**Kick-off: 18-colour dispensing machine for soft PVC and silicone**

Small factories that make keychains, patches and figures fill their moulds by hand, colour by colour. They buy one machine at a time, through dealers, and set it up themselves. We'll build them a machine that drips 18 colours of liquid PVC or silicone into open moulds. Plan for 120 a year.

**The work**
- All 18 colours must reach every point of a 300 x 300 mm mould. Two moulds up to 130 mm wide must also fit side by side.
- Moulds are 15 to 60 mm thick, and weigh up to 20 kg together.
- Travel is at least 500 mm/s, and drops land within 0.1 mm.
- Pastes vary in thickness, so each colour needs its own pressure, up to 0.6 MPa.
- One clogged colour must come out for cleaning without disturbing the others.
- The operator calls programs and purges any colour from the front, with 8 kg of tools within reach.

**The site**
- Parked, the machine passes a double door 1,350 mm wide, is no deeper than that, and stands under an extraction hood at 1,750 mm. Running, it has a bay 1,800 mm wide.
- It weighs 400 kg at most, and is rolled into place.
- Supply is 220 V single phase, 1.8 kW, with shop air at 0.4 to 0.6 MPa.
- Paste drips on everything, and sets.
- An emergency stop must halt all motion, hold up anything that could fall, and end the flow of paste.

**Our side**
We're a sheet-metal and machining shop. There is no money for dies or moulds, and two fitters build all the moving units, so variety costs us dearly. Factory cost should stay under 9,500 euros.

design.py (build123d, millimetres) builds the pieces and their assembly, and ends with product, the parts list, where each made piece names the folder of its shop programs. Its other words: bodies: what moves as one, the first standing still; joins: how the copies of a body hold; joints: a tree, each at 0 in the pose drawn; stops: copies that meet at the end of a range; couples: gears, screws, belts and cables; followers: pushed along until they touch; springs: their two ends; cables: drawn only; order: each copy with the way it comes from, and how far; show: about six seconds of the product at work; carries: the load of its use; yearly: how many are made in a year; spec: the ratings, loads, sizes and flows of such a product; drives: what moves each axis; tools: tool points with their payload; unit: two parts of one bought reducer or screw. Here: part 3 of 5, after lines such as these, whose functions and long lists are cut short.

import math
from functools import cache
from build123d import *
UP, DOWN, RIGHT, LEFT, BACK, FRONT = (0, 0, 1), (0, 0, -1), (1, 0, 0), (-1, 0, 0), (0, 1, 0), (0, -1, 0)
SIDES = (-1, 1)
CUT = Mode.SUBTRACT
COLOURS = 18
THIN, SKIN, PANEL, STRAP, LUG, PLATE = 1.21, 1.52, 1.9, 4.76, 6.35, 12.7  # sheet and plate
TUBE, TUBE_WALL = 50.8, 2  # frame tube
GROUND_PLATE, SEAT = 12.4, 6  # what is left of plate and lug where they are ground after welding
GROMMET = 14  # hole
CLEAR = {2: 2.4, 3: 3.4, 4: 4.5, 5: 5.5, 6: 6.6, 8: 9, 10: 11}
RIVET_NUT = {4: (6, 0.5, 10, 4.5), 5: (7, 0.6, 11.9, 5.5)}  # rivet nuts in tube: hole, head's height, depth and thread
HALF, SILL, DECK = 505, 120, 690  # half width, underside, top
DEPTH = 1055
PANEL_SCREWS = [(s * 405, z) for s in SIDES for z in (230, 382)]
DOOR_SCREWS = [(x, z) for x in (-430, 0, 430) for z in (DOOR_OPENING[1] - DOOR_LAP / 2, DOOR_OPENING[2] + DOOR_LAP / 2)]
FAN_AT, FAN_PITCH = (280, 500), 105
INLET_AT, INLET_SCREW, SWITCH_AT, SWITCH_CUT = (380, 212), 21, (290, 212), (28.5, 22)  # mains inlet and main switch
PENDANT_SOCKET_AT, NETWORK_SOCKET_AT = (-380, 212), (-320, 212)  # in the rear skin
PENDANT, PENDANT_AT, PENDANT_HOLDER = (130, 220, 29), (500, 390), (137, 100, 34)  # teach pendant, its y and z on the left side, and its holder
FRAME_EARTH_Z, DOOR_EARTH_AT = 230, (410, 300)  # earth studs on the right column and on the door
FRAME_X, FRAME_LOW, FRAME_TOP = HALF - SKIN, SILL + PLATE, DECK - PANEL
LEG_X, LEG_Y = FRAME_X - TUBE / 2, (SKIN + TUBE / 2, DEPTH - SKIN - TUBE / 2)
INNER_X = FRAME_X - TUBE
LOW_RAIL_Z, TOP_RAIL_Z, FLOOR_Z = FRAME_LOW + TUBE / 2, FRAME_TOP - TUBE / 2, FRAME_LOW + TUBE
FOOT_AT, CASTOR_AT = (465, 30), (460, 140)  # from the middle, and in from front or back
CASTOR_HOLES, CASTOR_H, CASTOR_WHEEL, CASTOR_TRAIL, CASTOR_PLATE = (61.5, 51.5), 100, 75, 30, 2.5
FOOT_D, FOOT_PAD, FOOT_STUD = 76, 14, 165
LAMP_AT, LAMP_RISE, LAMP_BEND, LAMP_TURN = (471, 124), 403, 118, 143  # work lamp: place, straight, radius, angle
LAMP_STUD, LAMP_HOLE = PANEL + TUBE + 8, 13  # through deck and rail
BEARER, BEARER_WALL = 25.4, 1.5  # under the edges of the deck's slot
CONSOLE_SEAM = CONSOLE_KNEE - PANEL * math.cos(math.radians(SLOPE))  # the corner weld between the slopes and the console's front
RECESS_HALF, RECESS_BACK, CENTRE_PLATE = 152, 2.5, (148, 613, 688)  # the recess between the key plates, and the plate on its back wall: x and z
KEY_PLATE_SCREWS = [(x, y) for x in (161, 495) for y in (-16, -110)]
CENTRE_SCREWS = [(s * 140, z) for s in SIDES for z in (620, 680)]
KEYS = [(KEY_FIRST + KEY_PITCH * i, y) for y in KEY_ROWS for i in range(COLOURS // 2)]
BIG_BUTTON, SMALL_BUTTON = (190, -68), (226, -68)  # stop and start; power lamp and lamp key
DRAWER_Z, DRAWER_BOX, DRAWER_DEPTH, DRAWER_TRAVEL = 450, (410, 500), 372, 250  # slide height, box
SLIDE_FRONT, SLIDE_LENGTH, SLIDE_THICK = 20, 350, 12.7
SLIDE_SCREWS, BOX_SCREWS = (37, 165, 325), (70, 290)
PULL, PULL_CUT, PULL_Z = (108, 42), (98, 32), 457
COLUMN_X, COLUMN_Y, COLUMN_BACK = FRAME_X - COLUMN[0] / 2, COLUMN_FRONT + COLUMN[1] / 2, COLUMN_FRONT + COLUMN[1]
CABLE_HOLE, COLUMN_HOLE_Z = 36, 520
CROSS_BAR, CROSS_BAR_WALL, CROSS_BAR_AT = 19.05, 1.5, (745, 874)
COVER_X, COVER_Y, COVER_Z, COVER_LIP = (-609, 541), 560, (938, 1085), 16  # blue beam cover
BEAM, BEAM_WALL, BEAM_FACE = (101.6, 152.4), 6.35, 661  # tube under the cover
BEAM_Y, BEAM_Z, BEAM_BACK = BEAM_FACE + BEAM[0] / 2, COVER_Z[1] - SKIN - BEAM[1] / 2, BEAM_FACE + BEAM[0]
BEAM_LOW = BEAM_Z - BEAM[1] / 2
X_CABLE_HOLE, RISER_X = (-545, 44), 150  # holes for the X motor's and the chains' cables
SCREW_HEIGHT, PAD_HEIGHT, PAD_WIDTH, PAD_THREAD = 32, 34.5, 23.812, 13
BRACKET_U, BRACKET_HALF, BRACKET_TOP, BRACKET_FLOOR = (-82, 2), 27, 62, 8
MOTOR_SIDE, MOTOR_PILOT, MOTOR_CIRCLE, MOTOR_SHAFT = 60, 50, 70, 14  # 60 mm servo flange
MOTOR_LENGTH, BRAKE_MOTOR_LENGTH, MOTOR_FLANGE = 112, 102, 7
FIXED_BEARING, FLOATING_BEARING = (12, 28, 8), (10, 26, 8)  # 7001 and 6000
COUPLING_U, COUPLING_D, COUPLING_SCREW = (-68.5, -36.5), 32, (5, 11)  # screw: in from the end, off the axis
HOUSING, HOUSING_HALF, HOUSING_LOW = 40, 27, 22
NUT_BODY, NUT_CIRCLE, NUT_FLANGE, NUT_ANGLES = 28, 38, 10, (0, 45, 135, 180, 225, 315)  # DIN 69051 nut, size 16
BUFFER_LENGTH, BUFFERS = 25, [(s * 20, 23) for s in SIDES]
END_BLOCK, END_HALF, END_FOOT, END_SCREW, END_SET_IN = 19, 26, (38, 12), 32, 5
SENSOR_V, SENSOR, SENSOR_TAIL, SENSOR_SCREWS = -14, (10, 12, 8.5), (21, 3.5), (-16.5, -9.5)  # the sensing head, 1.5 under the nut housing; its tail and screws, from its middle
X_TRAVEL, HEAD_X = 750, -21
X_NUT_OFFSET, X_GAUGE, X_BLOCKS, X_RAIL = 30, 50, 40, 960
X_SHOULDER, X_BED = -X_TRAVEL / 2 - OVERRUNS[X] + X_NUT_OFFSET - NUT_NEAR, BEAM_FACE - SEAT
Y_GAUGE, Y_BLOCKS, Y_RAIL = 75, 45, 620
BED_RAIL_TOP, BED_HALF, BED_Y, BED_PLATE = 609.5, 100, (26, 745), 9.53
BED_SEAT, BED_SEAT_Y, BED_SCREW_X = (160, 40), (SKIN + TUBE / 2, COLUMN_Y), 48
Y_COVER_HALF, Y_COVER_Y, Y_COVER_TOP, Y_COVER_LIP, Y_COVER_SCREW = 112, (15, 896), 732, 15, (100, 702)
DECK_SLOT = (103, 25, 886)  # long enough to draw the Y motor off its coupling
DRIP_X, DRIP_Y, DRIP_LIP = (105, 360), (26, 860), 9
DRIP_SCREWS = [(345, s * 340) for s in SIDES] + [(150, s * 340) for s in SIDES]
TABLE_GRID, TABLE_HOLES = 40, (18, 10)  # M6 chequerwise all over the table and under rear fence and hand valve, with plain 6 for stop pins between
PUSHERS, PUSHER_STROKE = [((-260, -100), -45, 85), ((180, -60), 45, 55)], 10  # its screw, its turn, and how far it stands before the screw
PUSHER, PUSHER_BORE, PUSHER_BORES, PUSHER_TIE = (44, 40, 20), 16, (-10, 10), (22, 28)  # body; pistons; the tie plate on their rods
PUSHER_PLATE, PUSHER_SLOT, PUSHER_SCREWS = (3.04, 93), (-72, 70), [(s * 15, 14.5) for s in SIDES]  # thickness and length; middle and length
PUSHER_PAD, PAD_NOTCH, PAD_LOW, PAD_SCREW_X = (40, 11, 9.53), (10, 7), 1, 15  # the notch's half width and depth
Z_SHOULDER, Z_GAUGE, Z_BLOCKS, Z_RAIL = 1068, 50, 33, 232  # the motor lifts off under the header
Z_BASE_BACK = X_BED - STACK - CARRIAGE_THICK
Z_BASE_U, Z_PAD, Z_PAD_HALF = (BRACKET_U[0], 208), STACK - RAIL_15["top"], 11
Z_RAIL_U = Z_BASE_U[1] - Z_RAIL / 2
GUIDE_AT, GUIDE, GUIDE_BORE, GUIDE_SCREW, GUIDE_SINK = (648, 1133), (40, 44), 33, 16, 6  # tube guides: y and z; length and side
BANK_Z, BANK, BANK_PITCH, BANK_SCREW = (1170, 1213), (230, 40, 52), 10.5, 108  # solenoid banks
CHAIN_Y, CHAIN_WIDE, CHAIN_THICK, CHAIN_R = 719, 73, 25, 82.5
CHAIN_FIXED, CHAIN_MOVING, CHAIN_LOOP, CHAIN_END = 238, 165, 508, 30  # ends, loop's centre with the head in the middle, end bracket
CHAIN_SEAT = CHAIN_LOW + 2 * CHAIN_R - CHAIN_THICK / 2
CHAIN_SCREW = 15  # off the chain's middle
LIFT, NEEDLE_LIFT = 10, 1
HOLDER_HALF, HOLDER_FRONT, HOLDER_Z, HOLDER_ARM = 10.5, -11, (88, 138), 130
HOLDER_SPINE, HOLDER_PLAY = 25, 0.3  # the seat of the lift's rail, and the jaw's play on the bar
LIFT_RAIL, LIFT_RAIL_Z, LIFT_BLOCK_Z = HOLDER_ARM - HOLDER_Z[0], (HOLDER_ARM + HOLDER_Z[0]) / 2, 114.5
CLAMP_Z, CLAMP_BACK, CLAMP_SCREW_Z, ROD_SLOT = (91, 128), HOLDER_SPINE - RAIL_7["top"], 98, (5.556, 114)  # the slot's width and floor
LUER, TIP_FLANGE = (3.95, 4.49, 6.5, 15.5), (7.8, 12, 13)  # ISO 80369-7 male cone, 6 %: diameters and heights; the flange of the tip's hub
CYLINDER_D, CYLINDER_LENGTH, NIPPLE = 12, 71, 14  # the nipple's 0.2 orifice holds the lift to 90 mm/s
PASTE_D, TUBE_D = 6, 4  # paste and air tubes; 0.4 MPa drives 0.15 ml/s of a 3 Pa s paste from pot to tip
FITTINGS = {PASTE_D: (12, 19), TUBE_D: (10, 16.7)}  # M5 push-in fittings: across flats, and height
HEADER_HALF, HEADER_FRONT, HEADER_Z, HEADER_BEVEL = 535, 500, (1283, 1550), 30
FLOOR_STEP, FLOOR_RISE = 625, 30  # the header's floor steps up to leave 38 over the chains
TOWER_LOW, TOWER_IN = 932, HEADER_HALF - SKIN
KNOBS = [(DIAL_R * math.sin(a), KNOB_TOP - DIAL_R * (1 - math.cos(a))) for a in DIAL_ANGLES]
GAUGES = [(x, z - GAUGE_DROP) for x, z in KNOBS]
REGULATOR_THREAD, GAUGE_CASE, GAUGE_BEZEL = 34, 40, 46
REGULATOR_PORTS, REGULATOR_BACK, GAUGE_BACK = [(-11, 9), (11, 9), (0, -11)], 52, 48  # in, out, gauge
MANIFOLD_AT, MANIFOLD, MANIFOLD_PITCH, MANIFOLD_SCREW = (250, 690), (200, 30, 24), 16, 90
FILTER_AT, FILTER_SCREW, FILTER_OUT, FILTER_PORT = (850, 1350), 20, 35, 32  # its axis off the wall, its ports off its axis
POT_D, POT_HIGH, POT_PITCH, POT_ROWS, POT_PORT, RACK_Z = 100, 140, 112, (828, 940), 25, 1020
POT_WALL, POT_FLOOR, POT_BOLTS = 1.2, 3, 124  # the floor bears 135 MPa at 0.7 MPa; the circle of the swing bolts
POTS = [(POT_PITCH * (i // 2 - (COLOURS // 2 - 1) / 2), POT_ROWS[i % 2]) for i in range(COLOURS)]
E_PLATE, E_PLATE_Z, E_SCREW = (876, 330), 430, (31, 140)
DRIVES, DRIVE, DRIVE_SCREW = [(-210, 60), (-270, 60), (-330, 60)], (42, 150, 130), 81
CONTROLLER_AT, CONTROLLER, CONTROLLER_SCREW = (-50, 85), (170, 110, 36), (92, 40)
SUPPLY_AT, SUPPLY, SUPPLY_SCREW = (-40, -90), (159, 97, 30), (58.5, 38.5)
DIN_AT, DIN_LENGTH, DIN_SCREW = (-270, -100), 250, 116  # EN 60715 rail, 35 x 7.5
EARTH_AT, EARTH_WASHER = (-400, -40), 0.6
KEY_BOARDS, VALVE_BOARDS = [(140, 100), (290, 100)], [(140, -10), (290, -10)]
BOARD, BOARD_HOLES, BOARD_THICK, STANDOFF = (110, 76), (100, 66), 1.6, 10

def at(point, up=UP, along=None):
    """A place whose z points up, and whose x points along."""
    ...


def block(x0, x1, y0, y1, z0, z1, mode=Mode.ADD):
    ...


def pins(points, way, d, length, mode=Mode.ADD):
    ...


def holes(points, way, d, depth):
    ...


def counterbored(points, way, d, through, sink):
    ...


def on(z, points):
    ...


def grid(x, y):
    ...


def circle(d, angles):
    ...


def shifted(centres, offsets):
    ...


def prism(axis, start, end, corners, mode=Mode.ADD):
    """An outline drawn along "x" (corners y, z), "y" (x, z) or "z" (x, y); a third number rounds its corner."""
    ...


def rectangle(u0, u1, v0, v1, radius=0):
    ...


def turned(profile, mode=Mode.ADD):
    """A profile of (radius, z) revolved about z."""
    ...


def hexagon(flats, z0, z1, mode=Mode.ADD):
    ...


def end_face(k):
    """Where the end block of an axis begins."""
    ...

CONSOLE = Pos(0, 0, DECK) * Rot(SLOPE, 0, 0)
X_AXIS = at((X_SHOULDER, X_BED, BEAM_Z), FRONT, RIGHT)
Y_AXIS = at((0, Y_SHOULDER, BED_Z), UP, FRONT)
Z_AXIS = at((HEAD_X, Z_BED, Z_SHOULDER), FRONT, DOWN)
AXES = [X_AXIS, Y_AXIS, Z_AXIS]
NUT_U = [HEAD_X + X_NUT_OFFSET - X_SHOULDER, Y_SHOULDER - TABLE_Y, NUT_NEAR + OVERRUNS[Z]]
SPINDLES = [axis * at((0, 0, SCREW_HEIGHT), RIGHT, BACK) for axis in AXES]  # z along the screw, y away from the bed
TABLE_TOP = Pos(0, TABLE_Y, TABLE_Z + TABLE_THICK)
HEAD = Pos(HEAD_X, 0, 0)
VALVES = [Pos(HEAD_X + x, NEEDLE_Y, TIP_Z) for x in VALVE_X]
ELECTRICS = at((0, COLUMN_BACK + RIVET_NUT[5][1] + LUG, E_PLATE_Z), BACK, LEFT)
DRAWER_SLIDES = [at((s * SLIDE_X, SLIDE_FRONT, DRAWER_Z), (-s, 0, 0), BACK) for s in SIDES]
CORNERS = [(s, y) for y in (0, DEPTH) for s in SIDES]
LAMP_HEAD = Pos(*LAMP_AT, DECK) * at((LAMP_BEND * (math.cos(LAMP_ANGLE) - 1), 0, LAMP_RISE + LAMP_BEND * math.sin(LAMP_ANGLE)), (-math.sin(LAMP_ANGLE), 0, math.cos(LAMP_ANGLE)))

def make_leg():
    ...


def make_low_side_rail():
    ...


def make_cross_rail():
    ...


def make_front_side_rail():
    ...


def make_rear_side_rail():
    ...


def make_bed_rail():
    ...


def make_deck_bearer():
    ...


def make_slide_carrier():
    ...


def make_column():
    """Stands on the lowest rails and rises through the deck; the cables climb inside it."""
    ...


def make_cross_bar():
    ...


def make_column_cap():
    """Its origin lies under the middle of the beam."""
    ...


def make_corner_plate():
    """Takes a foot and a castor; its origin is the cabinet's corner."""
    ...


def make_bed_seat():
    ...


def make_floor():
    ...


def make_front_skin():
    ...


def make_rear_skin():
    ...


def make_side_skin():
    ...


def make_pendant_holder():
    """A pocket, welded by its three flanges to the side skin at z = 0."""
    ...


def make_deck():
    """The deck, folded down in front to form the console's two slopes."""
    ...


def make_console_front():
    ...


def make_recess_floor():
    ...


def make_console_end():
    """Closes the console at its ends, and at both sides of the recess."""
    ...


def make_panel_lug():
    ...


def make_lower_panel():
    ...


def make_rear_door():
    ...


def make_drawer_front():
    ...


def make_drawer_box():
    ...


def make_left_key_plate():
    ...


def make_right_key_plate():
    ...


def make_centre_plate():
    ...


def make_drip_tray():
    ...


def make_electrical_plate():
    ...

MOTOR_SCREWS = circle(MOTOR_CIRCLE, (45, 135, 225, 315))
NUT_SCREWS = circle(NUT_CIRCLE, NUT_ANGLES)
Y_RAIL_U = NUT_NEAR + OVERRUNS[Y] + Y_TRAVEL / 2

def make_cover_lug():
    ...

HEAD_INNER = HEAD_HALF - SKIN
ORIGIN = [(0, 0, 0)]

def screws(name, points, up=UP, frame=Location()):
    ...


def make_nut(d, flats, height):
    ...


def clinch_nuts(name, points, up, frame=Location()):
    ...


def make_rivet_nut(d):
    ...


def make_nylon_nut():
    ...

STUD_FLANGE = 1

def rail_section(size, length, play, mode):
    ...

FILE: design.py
def make_guide_block(size):
    """Its origin lies on the rail's underside."""
    wide, top = size["wide"] / 2, size["top"]
    with BuildPart() as guide:
        block(-size["steel"] / 2, size["steel"] / 2, -wide, wide, size["gap"], top)
        block(-size["long"] / 2, size["long"] / 2, 0.6 - wide, wide - 0.6, size["gap"], top - 1.2)  # end caps with their wipers
        rail_section(size, size["long"], 0.05, CUT)
        holes(on(top, grid(size["holes"][0] / 2, size["holes"][1] / 2)), DOWN, size["thread"], size["deep"])
    return guide.part


def thread_length(k):
    return end_face(k) + END_SET_IN


def make_ball_screw(k):
    """16 mm, with journals of 12 and 10. A key in its far end holds it while a socket, through the motor's bore, tightens the lock nut."""
    end = thread_length(k)
    clip = end + FLOATING_BEARING[2]
    with BuildPart() as screw:  # the ball track is drawn plain
        turned([(0, -51), (4.5, -51), (5, -50.5), (5, -36), (6, -36), (6, -22), (5.3, -22), (5.3, -20.5), (6, -20.5), (6, 0), (7.5, 0), (8, 0.5), (8, end - 0.8), (7.2, end), (5, end),
                (5, clip), (4.8, clip), (4.8, clip + 1.1), (5, clip + 1.1), (5, clip + 2.5), (4.5, clip + 3), (0, clip + 3)])
        hexagon(5, clip - 3, clip + 3, CUT)
    return screw.part


def make_ball_nut(length):
    """The flange seats on z = 0, and the body points toward the motor."""
    with BuildPart() as nut:
        pins(ORIGIN, UP, 48, NUT_FLANGE)
        block(-24, 24, -20, 20, 0, NUT_FLANGE, Mode.INTERSECT)
        turned([(0, 0), (NUT_BODY / 2 - 0.02, 0), (NUT_BODY / 2 - 0.02, NUT_FLANGE + 0.8 - length), (NUT_BODY / 2 - 0.8, NUT_FLANGE - length), (0, NUT_FLANGE - length)])
        holes(on(0, NUT_SCREWS), UP, CLEAR[5], NUT_FLANGE)
        holes([(0, 0, NUT_FLANGE)], DOWN, 16.1, length)
    return nut.part


MOTOR_PLUGS = (30, 16)  # the power plug behind the flange, the encoder plug before the end


def make_servo_motor(length):
    """The flange seats on z = 0; the body, with brake and encoder, lies below."""
    half = MOTOR_SIDE / 2
    with BuildPart() as motor:
        prism("z", -length, 0, rectangle(-half, half, -half, half, 3))
        holes(on(-MOTOR_FLANGE, MOTOR_SCREWS), DOWN, 13, length)  # flutes for the screws and their key
        for x, y in MOTOR_SCREWS:
            block(math.copysign(abs(x) - 4, x), math.copysign(half, x), math.copysign(abs(y) - 4, y), math.copysign(half, y), -length, -MOTOR_FLANGE, CUT)
        holes(on(0, MOTOR_SCREWS), DOWN, CLEAR[5], MOTOR_FLANGE)
        pins(ORIGIN, UP, MOTOR_PILOT - 0.04, 3)
        for z in (-MOTOR_PLUGS[0], MOTOR_PLUGS[1] - length):
            block(half, half + 13, -11, 11, z - 9, z + 9)
        holes([(0, 0, 3)], DOWN, MOTOR_SHAFT + 0.1, 20)
        holes([(0, 0, -12)], DOWN, 30.1, 50)
    return motor.part


def make_servo_rotor():
    with BuildPart() as rotor:
        turned([(0, -61.95), (15, -61.95), (15, -12.05), (MOTOR_SHAFT / 2, -12.05), (MOTOR_SHAFT / 2, 29.5), (MOTOR_SHAFT / 2 - 0.5, 30), (0, 30)])
    return rotor.part


COUPLING_SCREWS = [(COUPLING_SCREW[1], 5, z) for z in (COUPLING_U[0] + COUPLING_SCREW[0], COUPLING_U[1] - COUPLING_SCREW[0])]


def make_coupling():
    """Two slit clamp hubs and a disc pack, on the screw's coordinates."""
    (low, top), r = COUPLING_U, COUPLING_D / 2
    middle = (low + top) / 2
    with BuildPart() as coupling:
        turned([(MOTOR_SHAFT / 2, low), (r, low), (r, middle - 3), (r - 3, middle - 3), (r - 3, middle + 3), (r, middle + 3), (r, top), (5, top), (5, middle + 1), (MOTOR_SHAFT / 2, middle + 1)])
        for z in (low, top - 10):
            block(0, r, -0.6, 0.6, z, z + 10, CUT)
        holes(COUPLING_SCREWS, BACK, 7.4, r)
        holes(COUPLING_SCREWS, FRONT, CLEAR[4], 5)
        holes(COUPLING_SCREWS, FRONT, 4, 5 + r)
    return coupling.part


def make_buffer():
    with BuildPart() as buffer:
        turned([(0, -8), (2.5, -8), (2.5, 0), (6, 0), (6, BUFFER_LENGTH - 1), (5, BUFFER_LENGTH), (0, BUFFER_LENGTH)])
    return buffer.part


def make_proximity_switch():
    """Its origin lies under the middle of its sensing head."""
    (length, wide, high), (tail, low) = SENSOR, SENSOR_TAIL
    with BuildPart() as switch:
        prism("z", 0, low, rectangle(-tail, length / 2, -wide / 2, wide / 2, 1.5))
        prism("z", low, high, rectangle(-length / 2, length / 2, -wide / 2, wide / 2, 1.5))
        holes([(u, 0, 0) for u in SENSOR_SCREWS], UP, 3.2, low)
    return switch.part


def make_chain_bracket():
    """The end of a drag chain: it seats on z = 0, and the first link swings between its cheeks."""
    half, end = CHAIN_WIDE / 2, CHAIN_END / 2
    with BuildPart() as bracket:
        prism("y", -half, half, [(-end, 0), (end, 0), (end, CHAIN_THICK), (-5, CHAIN_THICK, 6), (-end, 10)])
        block(-end, end, 4 - half, half - 4, 2.5, CHAIN_THICK, CUT)
        holes([(0, s * CHAIN_SCREW, 0) for s in SIDES], UP, CLEAR[5], 2.5)
    return bracket.part


# ---------------------------------------------------------------- Bought: air parts

CYLINDER_PISTON = 30  # the piston's underside, above the holder


def make_lift_cylinder():
    """Single-acting pen cylinder, its shoulder on z = 0, with an M5 port on top."""
    r, top = CYLINDER_D / 2, CYLINDER_LENGTH
    with BuildPart() as cylinder:
        turned([(2.55, -8), (4, -8), (4, 0), (r, 0), (r, top - 1), (r - 1, top), (2.5, top), (2.5, top - 5), (1, top - 5),
                (1, CYLINDER_PISTON + 6), (5, CYLINDER_PISTON + 6), (5, CYLINDER_PISTON - LIFT), (2.55, CYLINDER_PISTON - LIFT)])
        hexagon(14, 0, 13)
        holes(ORIGIN, UP, 5.1, 13)
    return cylinder.part


def make_lift_rod():
    end = ROD_SLOT[1] - HOLDER_Z[1]
    with BuildPart() as rod:
        turned([(0, end), (1.5, end), (2.5, end + 1), (2.5, CYLINDER_PISTON), (4.95, CYLINDER_PISTON), (4.95, CYLINDER_PISTON + 6), (0, CYLINDER_PISTON + 6)])
    return rod.part


def make_throttle_nipple():
    with BuildPart() as nipple:
        hexagon(8, 0, 4)
        turned([(0, -4), (2, -4), (2.5, -3.5), (2.5, 0), (3.9, 0), (3.9, NIPPLE - 3), (3, NIPPLE - 2), (3, NIPPLE), (0, NIPPLE)])
        holes([(0, 0, NIPPLE)], DOWN, TUBE_D + 0.2, NIPPLE - 4)
        holes([(0, 0, -4)], UP, 1, NIPPLE)  # the orifice is drawn wide
    return nipple.part


def make_push_in_fitting(tube):
    flats, top = FITTINGS[tube]
    r, collar = flats / 2 - 0.1, tube / 2 + 1
    with BuildPart() as fitting:
        hexagon(flats, 0, 4)
        turned([(0, -4), (2, -4), (2.5, -3.5), (2.5, 0), (r, 0), (r, top - 2.7), (collar, top - 2.2), (collar, top - 1.2), (collar + 1, top - 1.2), (collar + 1, top), (0, top)])
        holes([(0, 0, -4)], UP, 2.5, 8)
        holes([(0, 0, top)], DOWN, tube + 0.2, top - 2)
    return fitting.part


def make_dispensing_tip():
    (small, large, tip, root), (flange, under, mouth) = LUER, TIP_FLANGE
    inside = (small + (large - small) * (mouth - tip) / (root - tip)) / 2
    with BuildPart() as needle:
        turned([(0.42, 0), (0.635, 0), (0.635, tip - 2.5), (2.6, tip - 0.5), (3.05, under), (flange / 2, under), (flange / 2, mouth), (inside, mouth), (small / 2, tip), (small / 2, tip - 0.3), (0.42, tip - 1.4)])
    return needle.part


BANK_PORT_X = [BANK_PITCH * (i - (COLOURS - 1) / 2) for i in range(COLOURS)]


def make_solenoid_bank():
    """18 valves on a manifold, which seats on z = 0; air and the multicore plug enter at its ends."""
    length, high, deep = BANK
    with BuildPart() as bank:
        block(-length / 2, length / 2, -high / 2, high / 2, 0, 12)
        with Locations(*[(x, 0, 12) for x in BANK_PORT_X]):
            Box(BANK_PITCH - 0.8, high - 4, deep - 17, align=(Align.CENTER, Align.CENTER, Align.MIN))
        pins([(x, -8, deep - 5) for x in BANK_PORT_X], UP, 8, 5)
        pins([(s * BANK_SCREW, 12, 12) for s in SIDES], UP, 13, 14)
        block(-BANK_SCREW - 6, -BANK_SCREW + 6, -19, -6, 12, 26)
        holes([(s * BANK_SCREW, 0, 0) for s in SIDES], UP, CLEAR[4], 12)
    return bank.part


def make_regulator():
    """Its shoulder bears on the back of the panel, at z = 0."""
    with BuildPart() as regulator:
        prism("z", -22, 0, rectangle(-20, 20, -20, 20, 6))
        pins([(0, 0, 6 - REGULATOR_BACK)], UP, 38, REGULATOR_BACK - 26)
        pins(on(-REGULATOR_BACK, REGULATOR_PORTS), UP, 9, 6)
        pins(ORIGIN, UP, REGULATOR_THREAD, 11)
        pins(ORIGIN, UP, 12, 25)
    return regulator.part


def make_regulator_knob():
    with BuildPart() as knob:
        turned([(6, 11.5), (16.5, 11.5), (16, 34), (13.5, 37), (10, 37), (10, 36.4), (0, 36.4), (0, 25), (6, 25)])
        holes(on(18, circle(34, range(0, 360, 30))), UP, 4, 20)
    return knob.part


GAUGE_POINTER = -45  # at the working pressure


def make_gauge():
    """Its bezel bears on the front of the panel, at z = 0."""
    r, bezel = GAUGE_CASE / 2, GAUGE_BEZEL / 2
    with BuildPart() as gauge:
        turned([(0, -GAUGE_BACK), (4, -GAUGE_BACK), (4, -38), (4.865, -38), (4.865, -24), (r - 1, -24), (r, -23), (r, 0), (bezel, 0), (bezel, 3), (bezel - 2, 5), (r - 1, 5), (r - 1, 1.5), (1, 1.5), (1, 3), (0, 3)])
        with BuildSketch(Plane.XY.offset(2.5)):
            Polygon((-1.3, -5), (1.3, -5), (0.4, 15), (-0.4, 15), align=None, rotation=GAUGE_POINTER)
            Circle(2.2)
        extrude(amount=0.6)
    return gauge.part


def make_gauge_dial():
    with BuildPart() as dial:
        with BuildSketch(Plane.XY.offset(1.5)):
            Circle(GAUGE_CASE / 2 - 1)
            Circle(1, mode=CUT)
            with PolarLocations(16, 11, -45, 270, endpoint=True):
                Rectangle(3.5, 0.8, mode=CUT)
        extrude(amount=0.5)
    return dial.part


def make_gauge_clamp():
    """A stirrup that is run up the gauge's G1/8 stem until its legs bear on the panel."""
    r = GAUGE_CASE / 2 + 1
    with BuildPart() as clamp:
        prism("y", -7, 7, [(-r - 1.5, -PANEL), (-r - 1.5, -31), (r + 1.5, -31), (r + 1.5, -PANEL), (r, -PANEL), (r, -26), (-r, -26), (-r, -PANEL)])
        holes([(0, 0, -31)], UP, 9.73, 5)
    return clamp.part


MANIFOLD_PORT_X = [MANIFOLD_PITCH * (i - 4.5) for i in range(10)]


def make_air_manifold():
    length, wide, high = MANIFOLD
    with BuildPart() as manifold:
        block(-length / 2, length / 2, -wide / 2, wide / 2, 0, high)
        pins([(x, 0, high) for x in MANIFOLD_PORT_X], UP, 10, 8)
        pins([(-length / 2 - 8, 7.5, high / 2)], RIGHT, 14, length + 16)
        holes([(s * MANIFOLD_SCREW, 0, 0) for s in SIDES], UP, CLEAR[4], high)
    return manifold.part


def make_filter_regulator():
    """With shut-off valve and bracket; the bracket seats on x = 0."""
    with BuildPart() as unit:
        block(-10, 0, -28, 28, -12, 12)
        block(-FILTER_OUT - 21, -10, -21, 21, -20, 20)
        pins([(-FILTER_OUT, 0, -95)], UP, 38, 75)
        pins([(-FILTER_OUT, 0, -107)], UP, 10, 12)
        pins([(-FILTER_OUT, 0, 20)], UP, 32, 45)
        pins([(-FILTER_OUT, -FILTER_PORT, 0)], BACK, 16, 2 * FILTER_PORT + 30)
        block(-FILTER_OUT - 4, -FILTER_OUT + 4, 36, 60, 7, 18)  # the shut-off's lever
        holes([(0, s * FILTER_SCREW, 0) for s in SIDES], LEFT, 5, 10)
    return unit.part


POT_RIM, POT_TOP, POT_EARS = POT_HIGH - 10, POT_HIGH + 30, circle(POT_BOLTS, (45, 225))


def make_pot():
    """With a lug and a swing bolt on two sides, where the neighbours leave room for a hand."""
    r = POT_D / 2
    with BuildPart() as pot:
        turned([(0, 0), (r - 4, 0), (r, 4), (r, POT_RIM - 4), (r + 4, POT_RIM - 4), (r + 4, POT_RIM), (r - POT_WALL, POT_RIM), (r - POT_WALL, POT_FLOOR + 3), (r - POT_WALL - 3, POT_FLOOR), (0, POT_FLOOR)])
        with Locations((0, 0, POT_RIM - 12)):
            with PolarLocations(r + 8, 2, 45):
                Box(18, 14, 12)
        pins(on(POT_RIM - 6, POT_EARS), UP, 8, POT_HIGH - POT_RIM + 6)
    return pot.part

def make_pot_lid():
    """Held by two wing nuts. The air port has a slide valve that shuts the supply and vents the pot; the paste port is on a dip tube."""
    r = POT_D / 2
    with BuildPart() as lid:
        turned([(0, POT_RIM), (r + 4, POT_RIM), (r + 4, POT_HIGH - 2), (r + 2, POT_HIGH), (0, POT_HIGH)])
        with Locations((0, 0, (POT_RIM + POT_HIGH) / 2)):
            with PolarLocations(r + 9, 2, 45):
                Box(20, 16, POT_HIGH - POT_RIM)
        holes(on(POT_RIM, POT_EARS), UP, 8, POT_HIGH - POT_RIM)
        pins(on(POT_HIGH, POT_EARS), UP, 14, 10)
        with Locations((0, 0, POT_HIGH + 12)):
            with PolarLocations(POT_BOLTS / 2, 2, 45):
                Box(4, 34, 12)
        pins([(s * POT_PORT, 0, POT_HIGH) for s in SIDES], UP, 10, POT_TOP - POT_HIGH)
        pins([(-POT_PORT, 0, POT_HIGH + 6)], UP, 18, 14)
        pins([(POT_PORT, 0, POT_FLOOR + 4)], UP, 6, POT_RIM)
        holes([(s * POT_PORT, 0, POT_TOP) for s in SIDES], DOWN, 4, POT_TOP)
    return lid.part


PAD_SCREWS, PUSHER_PORT = [(s * PAD_SCREW_X, PAD_LOW + PUSHER_PAD[2] / 2) for s in SIDES], (PUSHER[0] / 2, -10, PUSHER[2] / 2)


def make_pusher():
    """Flat twin-piston air cylinder that pushes a mould against the fences; it lies on z = 0."""
    wide, long, high = PUSHER
    with BuildPart() as pusher:
        prism("y", -long / 2, long / 2, rectangle(-wide / 2, wide / 2, 0, high, 1))
        holes([(x, long / 2, high / 2) for x in PUSHER_BORES], FRONT, 6.1, long / 2)
        holes([(x, -8, high / 2) for x in PUSHER_BORES], BACK, PUSHER_BORE, 6 + PUSHER_STROKE)
        holes([(x, -long / 2, z) for x, z in PUSHER_SCREWS], BACK, 4, 9)
    return pusher.part


def make_pusher_rod():
    high, (back, front) = PUSHER[2], PUSHER_TIE
    with BuildPart() as rod:
        block(-PUSHER_PAD[0] / 2, PUSHER_PAD[0] / 2, back, front, PAD_LOW, high - 2)
        pins([(x, -2, high / 2) for x in PUSHER_BORES], BACK, 6, back + 2)
        pins([(x, -8, high / 2) for x in PUSHER_BORES], BACK, PUSHER_BORE - 0.1, 6)
        holes([(x, front, z) for x, z in PAD_SCREWS], FRONT, 4, front - back)
    return rod.part


HAND_VALVE = (-12, 30, 24)


def make_hand_valve():
    """Hangs under the table, from z = 0, and works the pushers."""
    x0, x1, high = HAND_VALVE
    with BuildPart() as valve:
        prism("z", -high, 0, rectangle(x0, x1, -30, 30, 3))
        pins([(14, -30, -high / 2)], FRONT, 6, 12)
        counterbored([(0, s * TABLE_GRID / 2, -high) for s in SIDES], UP, 6, high, 8)
    return valve.part


# ---------------------------------------------------------------- Bought: cabinet fittings


def make_foot():
    r = FOOT_D / 2
    with BuildPart() as foot:
        turned([(0, FOOT_PAD), (r, FOOT_PAD), (r, FOOT_PAD + 6), (r - 6, FOOT_PAD + 15), (15, FOOT_PAD + 28), (8, FOOT_PAD + 30), (8, FOOT_STUD), (0, FOOT_STUD)])
        hexagon(22, FOOT_PAD + 28, FOOT_PAD + 37)
    return foot.part


def make_foot_pad():
    r = FOOT_D / 2
    with BuildPart() as pad:
        turned([(0, 0), (r - 5, 0), (r - 1, 4), (r - 1, FOOT_PAD), (0, FOOT_PAD)])
    return pad.part


CASTOR_AXLE = CASTOR_WHEEL / 2 - CASTOR_H


def make_castor():
    """Plate, swivel and fork; the wheel trails at -x."""
    with BuildPart() as castor:
        prism("y", -16.5, 16.5, [(-24, -11), (24, -11), (20, -24), (9 - CASTOR_TRAIL, CASTOR_AXLE - 14, 8), (-15 - CASTOR_TRAIL, CASTOR_AXLE - 8, 8)])
        block(-60, 60, -14, 14, -CASTOR_H, -14, CUT)
        prism("z", -CASTOR_PLATE, 0, rectangle(-38.5, 38.5, -33.5, 33.5, 6))
        pins([(0, 0, -11)], UP, 48, 11 - CASTOR_PLATE)
        pins([(-CASTOR_TRAIL, -14, CASTOR_AXLE)], BACK, 8, 28)
        for s in SIDES:
            pins([(-CASTOR_TRAIL, s * 16.5, CASTOR_AXLE)], (0, s, 0), 13, 2)
        holes(on(0, grid(CASTOR_HOLES[0] / 2, CASTOR_HOLES[1] / 2)), DOWN, 8.5, CASTOR_PLATE)
    return castor.part


def make_castor_wheel():
    r = CASTOR_WHEEL / 2
    half = [(4.1, 13.8), (9, 13.8), (9, 6), (r - 12, 6), (r - 10, 12.5), (r - 3, 12.5), (r, 9)]
    with BuildPart() as wheel:
        turned(half + [(x, -z) for x, z in half[::-1]])
    return wheel.part


def make_slide_outer():
    """Its back seats on z = 0, and it runs along x into the cabinet."""
    with BuildPart() as rail:
        block(0, SLIDE_LENGTH + 1.2, -22.5, 22.5, 0, 11)
        block(5, SLIDE_LENGTH, -21.3, 21.3, 1.2, 9.8, CUT)
        block(0, SLIDE_LENGTH, -15.1, 15.1, 1.2, 11, CUT)
        holes([(x, 0, 0) for x in SLIDE_SCREWS], UP, CLEAR[4], 1.2)
    return rail.part


def make_slide_inner():
    with BuildPart() as rail:
        block(0, SLIDE_LENGTH, -15, 15, 4.5, SLIDE_THICK)
        block(5 + DRAWER_TRAVEL, SLIDE_LENGTH, -21.2, 21.2, 4.5, 9.7)  # the ball cage
        holes([(x, 0, 0) for x in SLIDE_SCREWS], UP, 10, SLIDE_THICK)
        holes([(x, 0, 0) for x in BOX_SCREWS], UP, 4, SLIDE_THICK)
    return rail.part


def make_drawer_pull():
    """Its rim lies on z = 0, and its barbs catch behind the sheet."""
    (wide, high), (w, h) = PULL, (PULL_CUT[0] / 2 - 0.25, PULL_CUT[1] / 2 - 0.25)
    with BuildPart() as pull:
        prism("z", 0, 2.5, rectangle(-wide / 2, wide / 2, -high / 2, high / 2, 2))
        prism("z", -15, 0, rectangle(-w, w, -h, h, 1))
        block(2 - w, w - 2, 2 - h, h - 2, -13, 2.5, CUT)
        block(2 - w, w - 2, 1, h - 2, 0, 2.5)  # the lip that the fingers pull
        for s in SIDES:
            prism("x", -20, 20, [(s * h, -SKIN), (s * (h + 1), -SKIN), (s * h, -SKIN - 5)])
    return pull.part


def make_lamp_arm():
    """Gooseneck, with an M12 x 1 stud below z = 0 and the cord inside."""
    with BuildPart() as arm:
        with BuildLine(Plane.XZ) as path:
            Line((0, 0), (0, LAMP_RISE))
            CenterArc((-LAMP_BEND, LAMP_RISE), LAMP_BEND, 0, LAMP_TURN)
        with BuildSketch():
            Circle(10)
        sweep(path=path.wire())
        pins(ORIGIN, DOWN, 12, LAMP_STUD)
    return arm.part


def make_lamp_collar():
    with BuildPart() as collar:
        turned([(0, 0), (17, 0), (22, 4), (22, 12), (0, 12)])
    return collar.part


def make_lamp_body():
    fins = [p for z in range(16, 56, 8) for p in ((24, z), (22.5, z), (22.5, z + 2), (24, z + 2))]
    with BuildPart() as body:
        turned([(0, 12), (24, 12), *fins, (24, 58), (0, 58)])
    return body.part


def make_lamp_bezel():
    with BuildPart() as bezel:
        turned([(0, 58), (26, 58), (27, 59), (27, 74), (25.5, 76), (22, 76), (22, 73), (0, 73)])
    return bezel.part


# ---------------------------------------------------------------- Bought: electrics

KEY_BACK, BUTTON_BACK = 33, 46


def make_key():
    with BuildPart() as key:
        turned([(0, 7 - KEY_BACK), (7, 7 - KEY_BACK), (7, -15), (8, -15), (8, 0), (9, 0), (9, 1.2), (8.2, 2), (6, 2), (6, 4.2), (4, 5), (0, 5)])
        for s in SIDES:
            block(s * 4 - 0.25, s * 4 + 0.25, -1.4, 1.4, -KEY_BACK, 7 - KEY_BACK)
    return key.part


def make_power_lamp():
    with BuildPart() as lamp:
        turned([(0, -KEY_BACK), (7, -KEY_BACK), (7, -15), (8, -15), (8, 0), (11.5, 0), (11.5, 4), (9, 8), (4, 10), (0, 10)])
    return lamp.part


def make_button_body():
    """22 mm operator with its contact block."""
    with BuildPart() as body:
        turned([(0, -14), (11, -14), (11, 0), (14.5, 0), (14.5, 8), (13, 10), (8.05, 10), (8.05, 0), (0, 0)])
        block(-7, 7, -8, 8, -BUTTON_BACK, -14)
    return body.part


def make_stop_head():
    with BuildPart() as head:
        turned([(0, 4), (8, 4), (8, 14), (14.5, 14), (14.5, 21), (11, 24), (0, 25)])
    return head.part


def make_start_head():
    with BuildPart() as head:
        turned([(0, 4), (8, 4), (8, 14), (12.5, 14), (12.5, 19), (10, 21), (0, 21.5)])
    return head.part


DRIVE_PLUGS = dict(mains=60, motor=36, safety=12, limits=-12, command=-36, encoder=-60)


def make_servo_drive():
    wide, high, deep = DRIVE
    with BuildPart() as drive:
        block(-wide / 2, wide / 2, -high / 2, high / 2, 0, deep - 10)
        block(-wide / 2, wide / 2, -DRIVE_SCREW - 6, DRIVE_SCREW + 6, 0, 4)
        with Locations(*[(wide / 2, 0, z) for z in range(12, 80, 8)]):  # heat sink
            Box(16, high, 4, mode=CUT)
        with Locations(*[(0, y, deep - 5) for y in DRIVE_PLUGS.values()]):
            Box(14, 20, 10)
        holes([(0, s * DRIVE_SCREW, 0) for s in SIDES], UP, CLEAR[4], 4)
    return drive.part


def make_controller():
    wide, high, deep = CONTROLLER
    with BuildPart() as controller:
        block(-wide / 2, wide / 2, -high / 2, high / 2, 0, deep - 10)
        block(-wide / 2 - 14, wide / 2 + 14, -high / 2, high / 2, 0, 2)
        with GridLocations(40, 80, 4, 2):
            with Locations((0, 0, deep - 5)):
                Box(34, 12, 10)
        holes(on(0, grid(*CONTROLLER_SCREW)), UP, CLEAR[4], 2)
    return controller.part


def make_power_supply():
    length, wide, high = SUPPLY
    with BuildPart() as supply:
        block(-length / 2, length / 2, -wide / 2, wide / 2, 0, high)
        block(-length / 2, 17 - length / 2, -wide / 2, wide / 2, 18, high, CUT)  # the terminals' step
        with GridLocations(10, 40, 12, 2):
            with Locations((8, 0, high)):
                Box(4, 30, 2, mode=CUT)
        holes(on(0, grid(*SUPPLY_SCREW)), UP, 3, 3)  # screws may enter 2
    return supply.part


def make_din_rail():
    half = [(13.5, 0), (13.5, 6.5), (17.5, 6.5), (17.5, 7.5), (12.5, 7.5), (12.5, 1)]
    with BuildPart() as rail:
        prism("x", -DIN_LENGTH / 2, DIN_LENGTH / 2, half + [(-y, z) for y, z in half[::-1]])
        holes([(s * DIN_SCREW, 0, 0) for s in SIDES], UP, CLEAR[4], 1)
    return rail.part


DIN_TERMINAL = (33, 52)  # the terminals of what sits on the rail: off its middle, and their height


def din_module(wide, top):
    block(-wide / 2, wide / 2, -42, 42, 3, DIN_TERMINAL[1])
    block(-wide / 2, wide / 2, -22.5, 22.5, 3, top)
    catch = [(17.5, 3), (16.8, 6.5), (17.5, 6.5), (17.5, 7.5)]  # sprung catches behind the rail's lips
    prism("x", -wide / 2, wide / 2, catch + [(-y, z) for y, z in catch[::-1]], CUT)


def make_breaker():
    with BuildPart() as breaker:
        din_module(36, 72)
        block(-15, 15, -2, 8, 72, 82)
    return breaker.part


def make_contactor():
    with BuildPart() as contactor:
        din_module(45, 88)
    return contactor.part


def make_safety_relay():
    with BuildPart() as relay:
        din_module(22.5, 112)
    return relay.part


def make_terminal_blocks():
    with BuildPart() as terminals:
        din_module(60, 56)
        with GridLocations(6, 1, 9, 1):
            with Locations((0, 0, 56)):
                Box(0.6, 90, 16, mode=CUT)
    return terminals.part


def make_standoff():
    with BuildPart() as standoff:
        hexagon(5.5, 0, STANDOFF)
        pins(ORIGIN, DOWN, 3, 5)
        holes([(0, 0, STANDOFF)], DOWN, 3, 6)
    return standoff.part


def make_earth_lug():
    with BuildPart() as lug:
        pins(ORIGIN, UP, 10, 1)
        block(0, 10, -2.5, 2.5, 0, 1)
        pins([(9, 0, 2.5)], RIGHT, 4.8, 10)
        holes(ORIGIN, UP, 5.3, 1)
    return lug.part


def make_earth_washer():
    with BuildPart() as washer:
        pins(ORIGIN, UP, 10, EARTH_WASHER)
        holes(ORIGIN, UP, 5.3, EARTH_WASHER)
        holes(on(0, circle(10, range(0, 360, 45))), UP, 1.8, EARTH_WASHER)
    return washer.part


def make_grommet():
    """Its groove begins at z = 0, and takes sheet as thick as the deck."""
    r, top = GROMMET / 2, PANEL
    with BuildPart() as grommet:
        turned([(4.5, -2), (r, -2), (r + 1, 0), (r, 0), (r, top), (r + 1, top), (r, top + 2), (4.5, top + 2)])
    return grommet.part


def make_cable_bush():
    """Lines a cable hole; its rim lies on z = 0."""
    r = CABLE_HOLE / 2
    with BuildPart() as bush:
        turned([(r - 2, -8), (r - 0.5, -8), (r, -7), (r, 0), (r + 2, 0), (r + 2, 1.5), (r - 1, 1.5), (r - 2, 0.5)])
    return bush.part


SWITCH_TABS, SWITCH_BACK = grid(5, 6), 28


def make_main_switch():
    """Its rim lies on z = 0, and its barbs catch behind the sheet."""
    w, h = SWITCH_CUT[0] / 2 - 0.15, SWITCH_CUT[1] / 2 - 0.15
    with BuildPart() as switch:
        prism("z", 0, 2, rectangle(-15.5, 15.5, -12.5, 12.5, 1))
        prism("y", -9, 9, [(-11, 2), (11, 2), (11, 7), (0, 4), (-11, 3)])
        block(-w, w, -h, h, 10 - SWITCH_BACK, 0)
        for s in SIDES:
            prism("y", -4, 4, [(s * w, -SKIN), (s * (w + 0.9), -SKIN), (s * w, -SKIN - 6)])
        for x, y in SWITCH_TABS:
            block(x - 0.4, x + 0.4, y - 3.15, y + 3.15, -SWITCH_BACK, 10 - SWITCH_BACK)
    return switch.part


def make_mains_inlet():
    with BuildPart() as inlet:
        prism("z", 0, 3, rectangle(-26.5, 26.5, -17, 17, 4))
        prism("z", -28, 0, rectangle(-16, 16, -12, 12, 2))
        block(-14, 14, -10.5, 10.5, -18, 3, CUT)
        for x, y in ((-6.5, -4), (6.5, -4), (0, 4)):
            block(x - 2.5, x + 2.5, y - 1, y + 1, -18, -2)
        holes([(s * INLET_SCREW, 0, 0) for s in SIDES], UP, CLEAR[3], 3)
    return inlet.part


SOCKET_BACK, SOCKET_OUT, PLUG_OUT = 18, 7, 34


def make_pendant_socket():
    """GX16; its flange lies on z = 0."""
    with BuildPart() as socket:
        turned([(0, -SOCKET_BACK), (6, -SOCKET_BACK), (6, -10), (8, -10), (8, 0), (9.5, 0), (9.5, 1.5), (8, 1.5), (8, SOCKET_OUT), (6.2, SOCKET_OUT), (6.2, 0), (0, 0)])
    return socket.part


def make_pendant_plug():
    with BuildPart() as plug:
        turned([(0, 0.5), (6.1, 0.5), (6.1, SOCKET_OUT), (8, SOCKET_OUT), (8, 2.5), (9.2, 2.5), (9.2, 12), (7.5, 12), (7.5, PLUG_OUT - 8), (5, PLUG_OUT - 5), (5, PLUG_OUT), (0, PLUG_OUT)])
    return plug.part


def make_network_socket():
    """RJ45 feed-through for a 22 mm panel hole; its flange lies on z = 0."""
    with BuildPart() as socket:
        turned([(0, -2 * SOCKET_BACK), (10, -2 * SOCKET_BACK), (10, -14), (11, -14), (11, 0), (14.5, 0), (14.5, 2), (13.5, 3), (0, 3)])
        block(-5.9, 5.9, -3, 4, -12, 3, CUT)
        block(-3, 3, -6, -3, -12, 3, CUT)
    return socket.part


def make_teach_pendant():
    """With screen, jog keys and a USB port for patterns; its back lies on z = 0."""
    wide, high, deep = PENDANT
    with BuildPart() as pendant:
        prism("z", 0, deep, rectangle(-wide / 2, wide / 2, 0, high, 10))
        block(15 - wide / 2, wide / 2 - 15, high - 80, high - 15, deep - 1, deep, CUT)
        with Locations((0, 70, deep)):
            with GridLocations(21, 19, 5, 6):
                Box(16, 13, 2)
        block(wide / 2 - 10, wide / 2, high - 50, high - 37.5, 12, 17, CUT)
    return pendant.part


def make_fan_frame():
    with BuildPart() as frame:
        prism("z", 0, 25, rectangle(-60, 60, -60, 60, 6))
        holes(ORIGIN, UP, 115.6, 25)
        with PolarLocations(30, 4):
            Box(60, 5, 3, align=(Align.CENTER, Align.CENTER, Align.MIN))
        pins(ORIGIN, UP, 42, 3)
        pins(ORIGIN, UP, 8, 20)
        holes(on(0, grid(FAN_PITCH / 2, FAN_PITCH / 2)), UP, 4.3, 25)
    return frame.part


def make_fan_rotor():
    with BuildPart() as rotor:
        pins([(0, 0, 3.1)], UP, 42, 20)
        with PolarLocations(36, 7):
            with Locations(Location((0, 0, 13), (35, 0, 0))):
                Box(38, 26, 1.5)
        holes(ORIGIN, UP, 8.1, 20.1)
    return rotor.part


# ---------------------------------------------------------------- Assembly


def placed(part, places):
    return [place * part for place in places]


def each_axis(name, points, up=UP):
    """The same screws on all three axes; points gives their places from the axis' number."""
    return [screw for k, axis in enumerate(AXES) for screw in screws(name, points(k), up, axis)]


def inward(y, distance):
    return y + distance if y == 0 else y - distance


CORNER_PLACES = [Pos(s * HALF, y, SILL + PLATE / 2) * at((0, 0, 0), (0, 0, s if y == 0 else -s), (s, 0, 0)) for s, y in CORNERS]
FEET = [Pos(s * FOOT_AT[0], inward(y, FOOT_AT[1])) for s, y in CORNERS]
CASTORS = [at((s * CASTOR_AT[0], inward(y, CASTOR_AT[1]), SILL), UP, (s, 0, 0)) for s, y in CORNERS]
CROSS_RAILS = [(LEG_Y[0], LOW_RAIL_Z), (LEG_Y[1], LOW_RAIL_Z), (COLUMN_Y, LOW_RAIL_Z), (LEG_Y[0], BED_RAIL_TOP - TUBE / 2), (LEG_Y[1], TOP_RAIL_Z)]
DRIP_TRAYS = [at((0, sum(DRIP_Y) / 2, DECK), UP, (s, 0, 0)) for s in SIDES]
KEY_PLACES = [CONSOLE * Pos(s * x, y, THIN) for s in SIDES for x, y in KEYS] + [CONSOLE * Pos(*SMALL_BUTTON, THIN)]
POWER_LAMP = CONSOLE * Pos(-SMALL_BUTTON[0], SMALL_BUTTON[1], THIN)
BUTTONS = [CONSOLE * Pos(s * BIG_BUTTON[0], BIG_BUTTON[1], THIN) for s in SIDES]
X_RAILS = [X_AXIS * at((-X_SHOULDER, s * X_GAUGE, PAD_HEIGHT), UP, (s, 0, 0)) for s in SIDES]
Y_RAILS = [Y_AXIS * at((Y_RAIL_U, s * Y_GAUGE, PAD_HEIGHT), UP, (s, 0, 0)) for s in SIDES]
Z_RAILS = [Z_AXIS * Pos(Z_RAIL_U, s * Z_GAUGE, Z_PAD) for s in SIDES]
MOTORS = [spindle * Pos(0, 0, BRACKET_U[0]) for spindle in SPINDLES]
NUTS = [spindle * Pos(0, 0, u + HOUSING / 2) for spindle, u in zip(SPINDLES, NUT_U)]
FIXED_BEARINGS = [spindle * Pos(0, 0, -k * FIXED_BEARING[2]) for spindle in SPINDLES for k in (2, 1)]
FLOATING_BEARINGS = [spindle * Pos(0, 0, thread_length(k)) for k, spindle in enumerate(SPINDLES)]
END_BLOCKS = [axis * Pos(end_face(k), 0, 0) for k, axis in enumerate(AXES)]
PUSHER_PLACES = [TABLE_TOP * Pos(*screw) * Rot(0, 0, turn) * Pos(0, ahead) for screw, turn, ahead in PUSHERS]
GUIDES = [HEAD * at((s * HEAD_INNER, *GUIDE_AT), (s, 0, 0), BACK if s > 0 else UP) for s in SIDES]
BANKS = [HEAD * at((0, Z_BASE_BACK + LUG, z), BACK, LEFT) for z in BANK_Z]
CHAIN_ENDS = [at((x + s * (end - CHAIN_END / 2), CHAIN_Y, z), UP, (s, 0, 0)) for x, end, z in ((0, CHAIN_FIXED, COVER_Z[1]), (HEAD_X, CHAIN_MOVING, CHAIN_SEAT)) for s in SIDES]
CYLINDERS = [valve * Pos(0, 0, HOLDER_Z[1]) for valve in VALVES]
LIFT_RAILS, LIFT_BLOCKS = ([valve * at((0, HOLDER_SPINE, z), FRONT, UP) for valve in VALVES] for z in (LIFT_RAIL_Z, LIFT_BLOCK_Z))
REGULATORS = [at((x, HEADER_FRONT + PANEL, z), FRONT, RIGHT) for x, z in KNOBS]
GAUGE_PLACES = [at((x, HEADER_FRONT, z), FRONT, RIGHT) for x, z in GAUGES]
MANIFOLDS = [Pos(s * MANIFOLD_AT[0], MANIFOLD_AT[1], HEADER_Z[0] + PANEL + FLOOR_RISE) for s in SIDES]
FILTER = Pos(TOWER_IN, *FILTER_AT)
POT_PLACES = [Pos(x, y, TOWER_LOW + SKIN) for x, y in POTS]
BOARD_POSTS = shifted(KEY_BOARDS + VALVE_BOARDS, grid(BOARD_HOLES[0] / 2, BOARD_HOLES[1] / 2))
FAN = at((FAN_AT[0], DEPTH, FAN_AT[1]), FRONT, RIGHT)
INLET, SWITCH, PENDANT_SOCKET, NETWORK_SOCKET = (at((x, DEPTH, z), BACK, RIGHT) for x, z in (INLET_AT, SWITCH_AT, PENDANT_SOCKET_AT, NETWORK_SOCKET_AT))
PENDANT_POCKET = at((-HALF, *PENDANT_AT), LEFT, FRONT)
PENDANT_PLACE = PENDANT_POCKET * Pos(0, SKIN, 0.5)
EARTH_STUDS = [at((COLUMN_X, COLUMN_BACK, FRAME_EARTH_Z), BACK, LEFT), at((DOOR_EARTH_AT[0], DEPTH, DOOR_EARTH_AT[1]), FRONT, LEFT)]
EARTH_LUGS = [ELECTRICS * Pos(*EARTH_AT), *(stud * Pos(0, 0, STUD_FLANGE) for stud in EARTH_STUDS)]
CABLE_BUSHES = [place for s in SIDES for place in (at((s * COLUMN_X, COLUMN_BACK, COLUMN_HOLE_Z), BACK), at((X_CABLE_HOLE[0], BEAM_FACE, BEAM_Z + s * X_CABLE_HOLE[1]), FRONT),
                                                   at((s * RISER_X, CHAIN_Y, COVER_Z[1])))]

if __name__ == "__main__":
    assembly = Compound(children=[
        *placed(make_corner_plate(), CORNER_PLACES),  # Corner plate
        *placed(make_leg(), [Pos(s * LEG_X, y, FRAME_LOW) for y in LEG_Y for s in SIDES]),  # Leg
        *placed(make_low_side_rail(), [at((s * LEG_X, SKIN + TUBE, LOW_RAIL_Z), BACK, RIGHT) for s in SIDES]),  # Low side rail
        *placed(make_cross_rail(), [at((0, y, z), RIGHT, BACK) for y, z in CROSS_RAILS]),  # Cross rail
        *placed(make_column(), [Pos(s * COLUMN_X, COLUMN_Y, FLOOR_Z) for s in SIDES]),  # Column
        *placed(make_front_side_rail(), [at((s * LEG_X, SKIN + TUBE, TOP_RAIL_Z), BACK, RIGHT) for s in SIDES]),  # Front side rail
        *placed(make_rear_side_rail(), [at((s * LEG_X, COLUMN_BACK, TOP_RAIL_Z), BACK, RIGHT) for s in SIDES]),  # Rear side rail
        at((0, COLUMN_Y, BED_RAIL_TOP - TUBE / 2), RIGHT, BACK) * make_bed_rail(),  # Bed rail-1
        *placed(make_bed_seat(), [Pos(0, y, BED_RAIL_TOP) for y in BED_SEAT_Y]),  # Bed seat
        *placed(make_deck_bearer(), [at((s * (DECK_SLOT[0] + 2 + BEARER / 2), SKIN, FRAME_TOP - BEARER / 2), BACK, RIGHT) for s in SIDES]),  # Deck bearer
        *placed(make_slide_carrier(), [at((s * (INNER_X - TUBE / 2), SLIDE_FRONT, DRAWER_Z), BACK, (-s, 0, 0)) for s in SIDES]),  # Slide carrier
        *placed(make_rivet_nut(4), [slide * Pos(x, 0, -RIVET_NUT[4][1]) for slide in DRAWER_SLIDES for x in SLIDE_SCREWS]),  # Slide nut
        *placed(make_column_cap(), [Pos(s * COLUMN_X, BEAM_Y, BEAM_LOW - GROUND_PLATE) for s in SIDES]),  # Column cap
        at((0, *CROSS_BAR_AT), RIGHT, BACK) * make_cross_bar(),  # Cross bar-1
        Pos(0, 0, FLOOR_Z) * make_floor(),  # Floor-1
        Location() * make_front_skin(),  # Front skin-1
        Pos(0, DEPTH, 0) * make_rear_skin(),  # Rear skin-1
        *placed(make_side_skin(), [Pos(s * (HALF - SKIN / 2), 0, 0) for s in SIDES]),  # Side skin
        Location() * make_deck(),  # Deck-1
        *placed(make_console_end(), [Pos(s * x, 0, 0) for x in (HALF - SKIN / 2, RECESS_HALF + SKIN / 2) for s in SIDES]),  # Console end
        Location() * make_console_front(),  # Console front-1
        Pos(0, 0, CONSOLE_SEAM) * make_recess_floor(),  # Recess floor-1
        PENDANT_POCKET * make_pendant_holder(),  # Pendant holder-1
        *placed(make_panel_lug(), [at((s * PANEL_SCREWS[2][0], SKIN, (PANEL_SCREWS[2][1] + PANEL_SCREWS[3][1]) / 2), (0, 0, s), (s, 0, 0)) for s in SIDES]),  # Panel lug
        *placed(make_cover_lug(), [Pos(0, Y_COVER_Y[0] + PANEL, DECK), Pos(0, Y_COVER_Y[1] - PANEL - LUG, DECK)]),  # Cover lug
        *placed(make_foot(), FEET),  # Foot
        *placed(make_foot_pad(), FEET),  # Foot pad
        *placed(make_nut(16, 24, 14.8), [foot * Pos(0, 0, SILL - 14.8) for foot in FEET]),  # Foot nut
        *placed(make_castor(), CASTORS),  # Castor
        *placed(make_castor_wheel(), [castor * at((-CASTOR_TRAIL, 0, CASTOR_AXLE), BACK) for castor in CASTORS]),  # Castor wheel
        *[s for castor in CASTORS for s in screws("Castor screw", on(-CASTOR_PLATE, grid(CASTOR_HOLES[0] / 2, CASTOR_HOLES[1] / 2)), DOWN, castor)],  # Castor screw
        Location() * make_lower_panel(),  # Lower panel-1
        *screws("Panel screw", [(x, 0, z) for x, z in PANEL_SCREWS], FRONT),  # Panel screw
        Pos(0, DEPTH, 0) * make_rear_door(),  # Rear door-1
        *screws("Door screw", [(x, DEPTH + PANEL, z) for x, z in DOOR_SCREWS], BACK),  # Door screw
        *clinch_nuts("Door nut", [(x, DEPTH - SKIN, z) for x, z in DOOR_SCREWS], FRONT),  # Door nut
        FAN * make_fan_frame(),  # Fan-1
        FAN * make_fan_rotor(),  # Fan rotor-1
        *screws("Fan screw", on(-PANEL, grid(FAN_PITCH / 2, FAN_PITCH / 2)), DOWN, FAN),  # Fan screw
        *placed(make_nylon_nut(), [FAN * Pos(x, y, 25) for x, y in grid(FAN_PITCH / 2, FAN_PITCH / 2)]),  # Fan nut
        INLET * make_mains_inlet(),  # Mains inlet-1
        *screws("Inlet screw", [(s * INLET_SCREW, 0, 3) for s in SIDES], UP, INLET),  # Inlet screw
        *clinch_nuts("Inlet nut", [(s * INLET_SCREW, 0, -SKIN) for s in SIDES], DOWN, INLET),  # Inlet nut
        SWITCH * make_main_switch(),  # Main switch-1
        PENDANT_SOCKET * make_pendant_socket(),  # Pendant socket-1
        PENDANT_SOCKET * Pos(0, 0, -SKIN - 3) * make_nut(16, 18, 3),  # Pendant socket nut-1
        PENDANT_SOCKET * make_pendant_plug(),  # Pendant plug-1
        PENDANT_PLACE * make_teach_pendant(),  # Teach pendant-1
        NETWORK_SOCKET * make_network_socket(),  # Network socket-1
        NETWORK_SOCKET * Pos(0, 0, -SKIN - 5) * make_nut(22, 26, 5),  # Network socket nut-1
        *placed(make_slide_outer(), DRAWER_SLIDES),  # Drawer slide
        *placed(make_slide_inner(), DRAWER_SLIDES),  # Drawer runner
        *[s for slide in DRAWER_SLIDES for s in screws("Slide screw", [(x, 0, 1.2) for x in SLIDE_SCREWS], UP, slide)],  # Slide screw
        Location() * make_drawer_front(),  # Drawer front-1
        Location() * make_drawer_box(),  # Drawer box-1
        at((0, 0, PULL_Z), FRONT, RIGHT) * make_drawer_pull(),  # Drawer pull-1
        *[s for slide in DRAWER_SLIDES for s in screws("Drawer screw", [(x, 0, SLIDE_THICK + THIN) for x in BOX_SCREWS], UP, slide)],  # Drawer screw
        *placed(make_drip_tray(), DRIP_TRAYS),  # Drip tray
        *[s for tray in DRIP_TRAYS for s in screws("Drip tray screw", on(THIN, DRIP_SCREWS), UP, tray)],  # Drip tray screw
        *[nut for tray in DRIP_TRAYS for nut in clinch_nuts("Drip tray nut", on(-PANEL, DRIP_SCREWS), DOWN, tray)],  # Drip tray nut
        CONSOLE * make_left_key_plate(),  # Left key plate-1
        CONSOLE * make_right_key_plate(),  # Right key plate-1
        *screws("Key plate screw", [(s * x, y, THIN) for s in SIDES for x, y in KEY_PLATE_SCREWS], UP, CONSOLE),  # Key plate screw
        *clinch_nuts("Key plate nut", [(s * x, y, -PANEL) for s in SIDES for x, y in KEY_PLATE_SCREWS], DOWN, CONSOLE),  # Key plate nut
        Location() * make_centre_plate(),  # Centre plate-1
        *screws("Centre plate screw", [(x, -SKIN, z) for x, z in CENTRE_SCREWS], FRONT),  # Centre plate screw
        *clinch_nuts("Centre plate nut", [(x, SKIN, z) for x, z in CENTRE_SCREWS], BACK),  # Centre plate nut
        *placed(make_key(), KEY_PLACES),  # Key
        POWER_LAMP * make_power_lamp(),  # Power lamp-1
        *placed(make_nut(16, 18, 3), [place * Pos(0, 0, -THIN - 3) for place in KEY_PLACES + [POWER_LAMP]]),  # Key nut
        BUTTONS[0] * make_button_body(),  # Stop button-1
        BUTTONS[0] * make_stop_head(),  # Stop head-1
        BUTTONS[1] * make_button_body(),  # Start button-1
        BUTTONS[1] * make_start_head(),  # Start head-1
        *placed(make_nut(22, 26, 5), [place * Pos(0, 0, -THIN - 5) for place in BUTTONS]),  # Button nut
        Pos(*LAMP_AT, DECK) * make_lamp_arm(),  # Lamp arm-1
        Pos(*LAMP_AT, FRAME_TOP - TUBE - 6) * make_nut(12, 18, 6),  # Lamp nut-1
        LAMP_HEAD * make_lamp_collar(),  # Lamp collar-1
        LAMP_HEAD * make_lamp_body(),  # Lamp body-1
        LAMP_HEAD * make_lamp_bezel(),  # Lamp bezel-1
        ELECTRICS * make_electrical_plate(),  # Electrical plate-1
        *screws("Electrical plate screw", on(0, grid(COLUMN_X - E_SCREW[0], E_SCREW[1])), UP, ELECTRICS),  # Electrical plate screw
        *placed(make_rivet_nut(5), [ELECTRICS * Pos(x, y, -LUG - RIVET_NUT[5][1]) for x, y in grid(COLUMN_X - E_SCREW[0], E_SCREW[1])]),  # Electrical plate nut
        *placed(make_servo_drive(), [ELECTRICS * Pos(*p) for p in DRIVES]),  # Servo drive
        *screws("Drive screw", on(4, shifted(DRIVES, [(0, -DRIVE_SCREW), (0, DRIVE_SCREW)])), UP, ELECTRICS),  # Drive screw
        ELECTRICS * Pos(*CONTROLLER_AT) * make_controller(),  # Motion controller-1
        *screws("Controller screw", on(2, shifted([CONTROLLER_AT], grid(*CONTROLLER_SCREW))), UP, ELECTRICS),  # Controller screw

        ELECTRICS * Pos(*SUPPLY_AT) * make_power_supply(),  # Power supply-1
        *screws("Supply screw", on(-LUG, shifted([SUPPLY_AT], grid(*SUPPLY_SCREW))), DOWN, ELECTRICS),  # Supply screw
        ELECTRICS * Pos(*DIN_AT) * make_din_rail(),  # DIN rail-1
        *screws("DIN rail screw", on(1, shifted([DIN_AT], [(-DIN_SCREW, 0), (DIN_SCREW, 0)])), UP, ELECTRICS),  # DIN rail screw
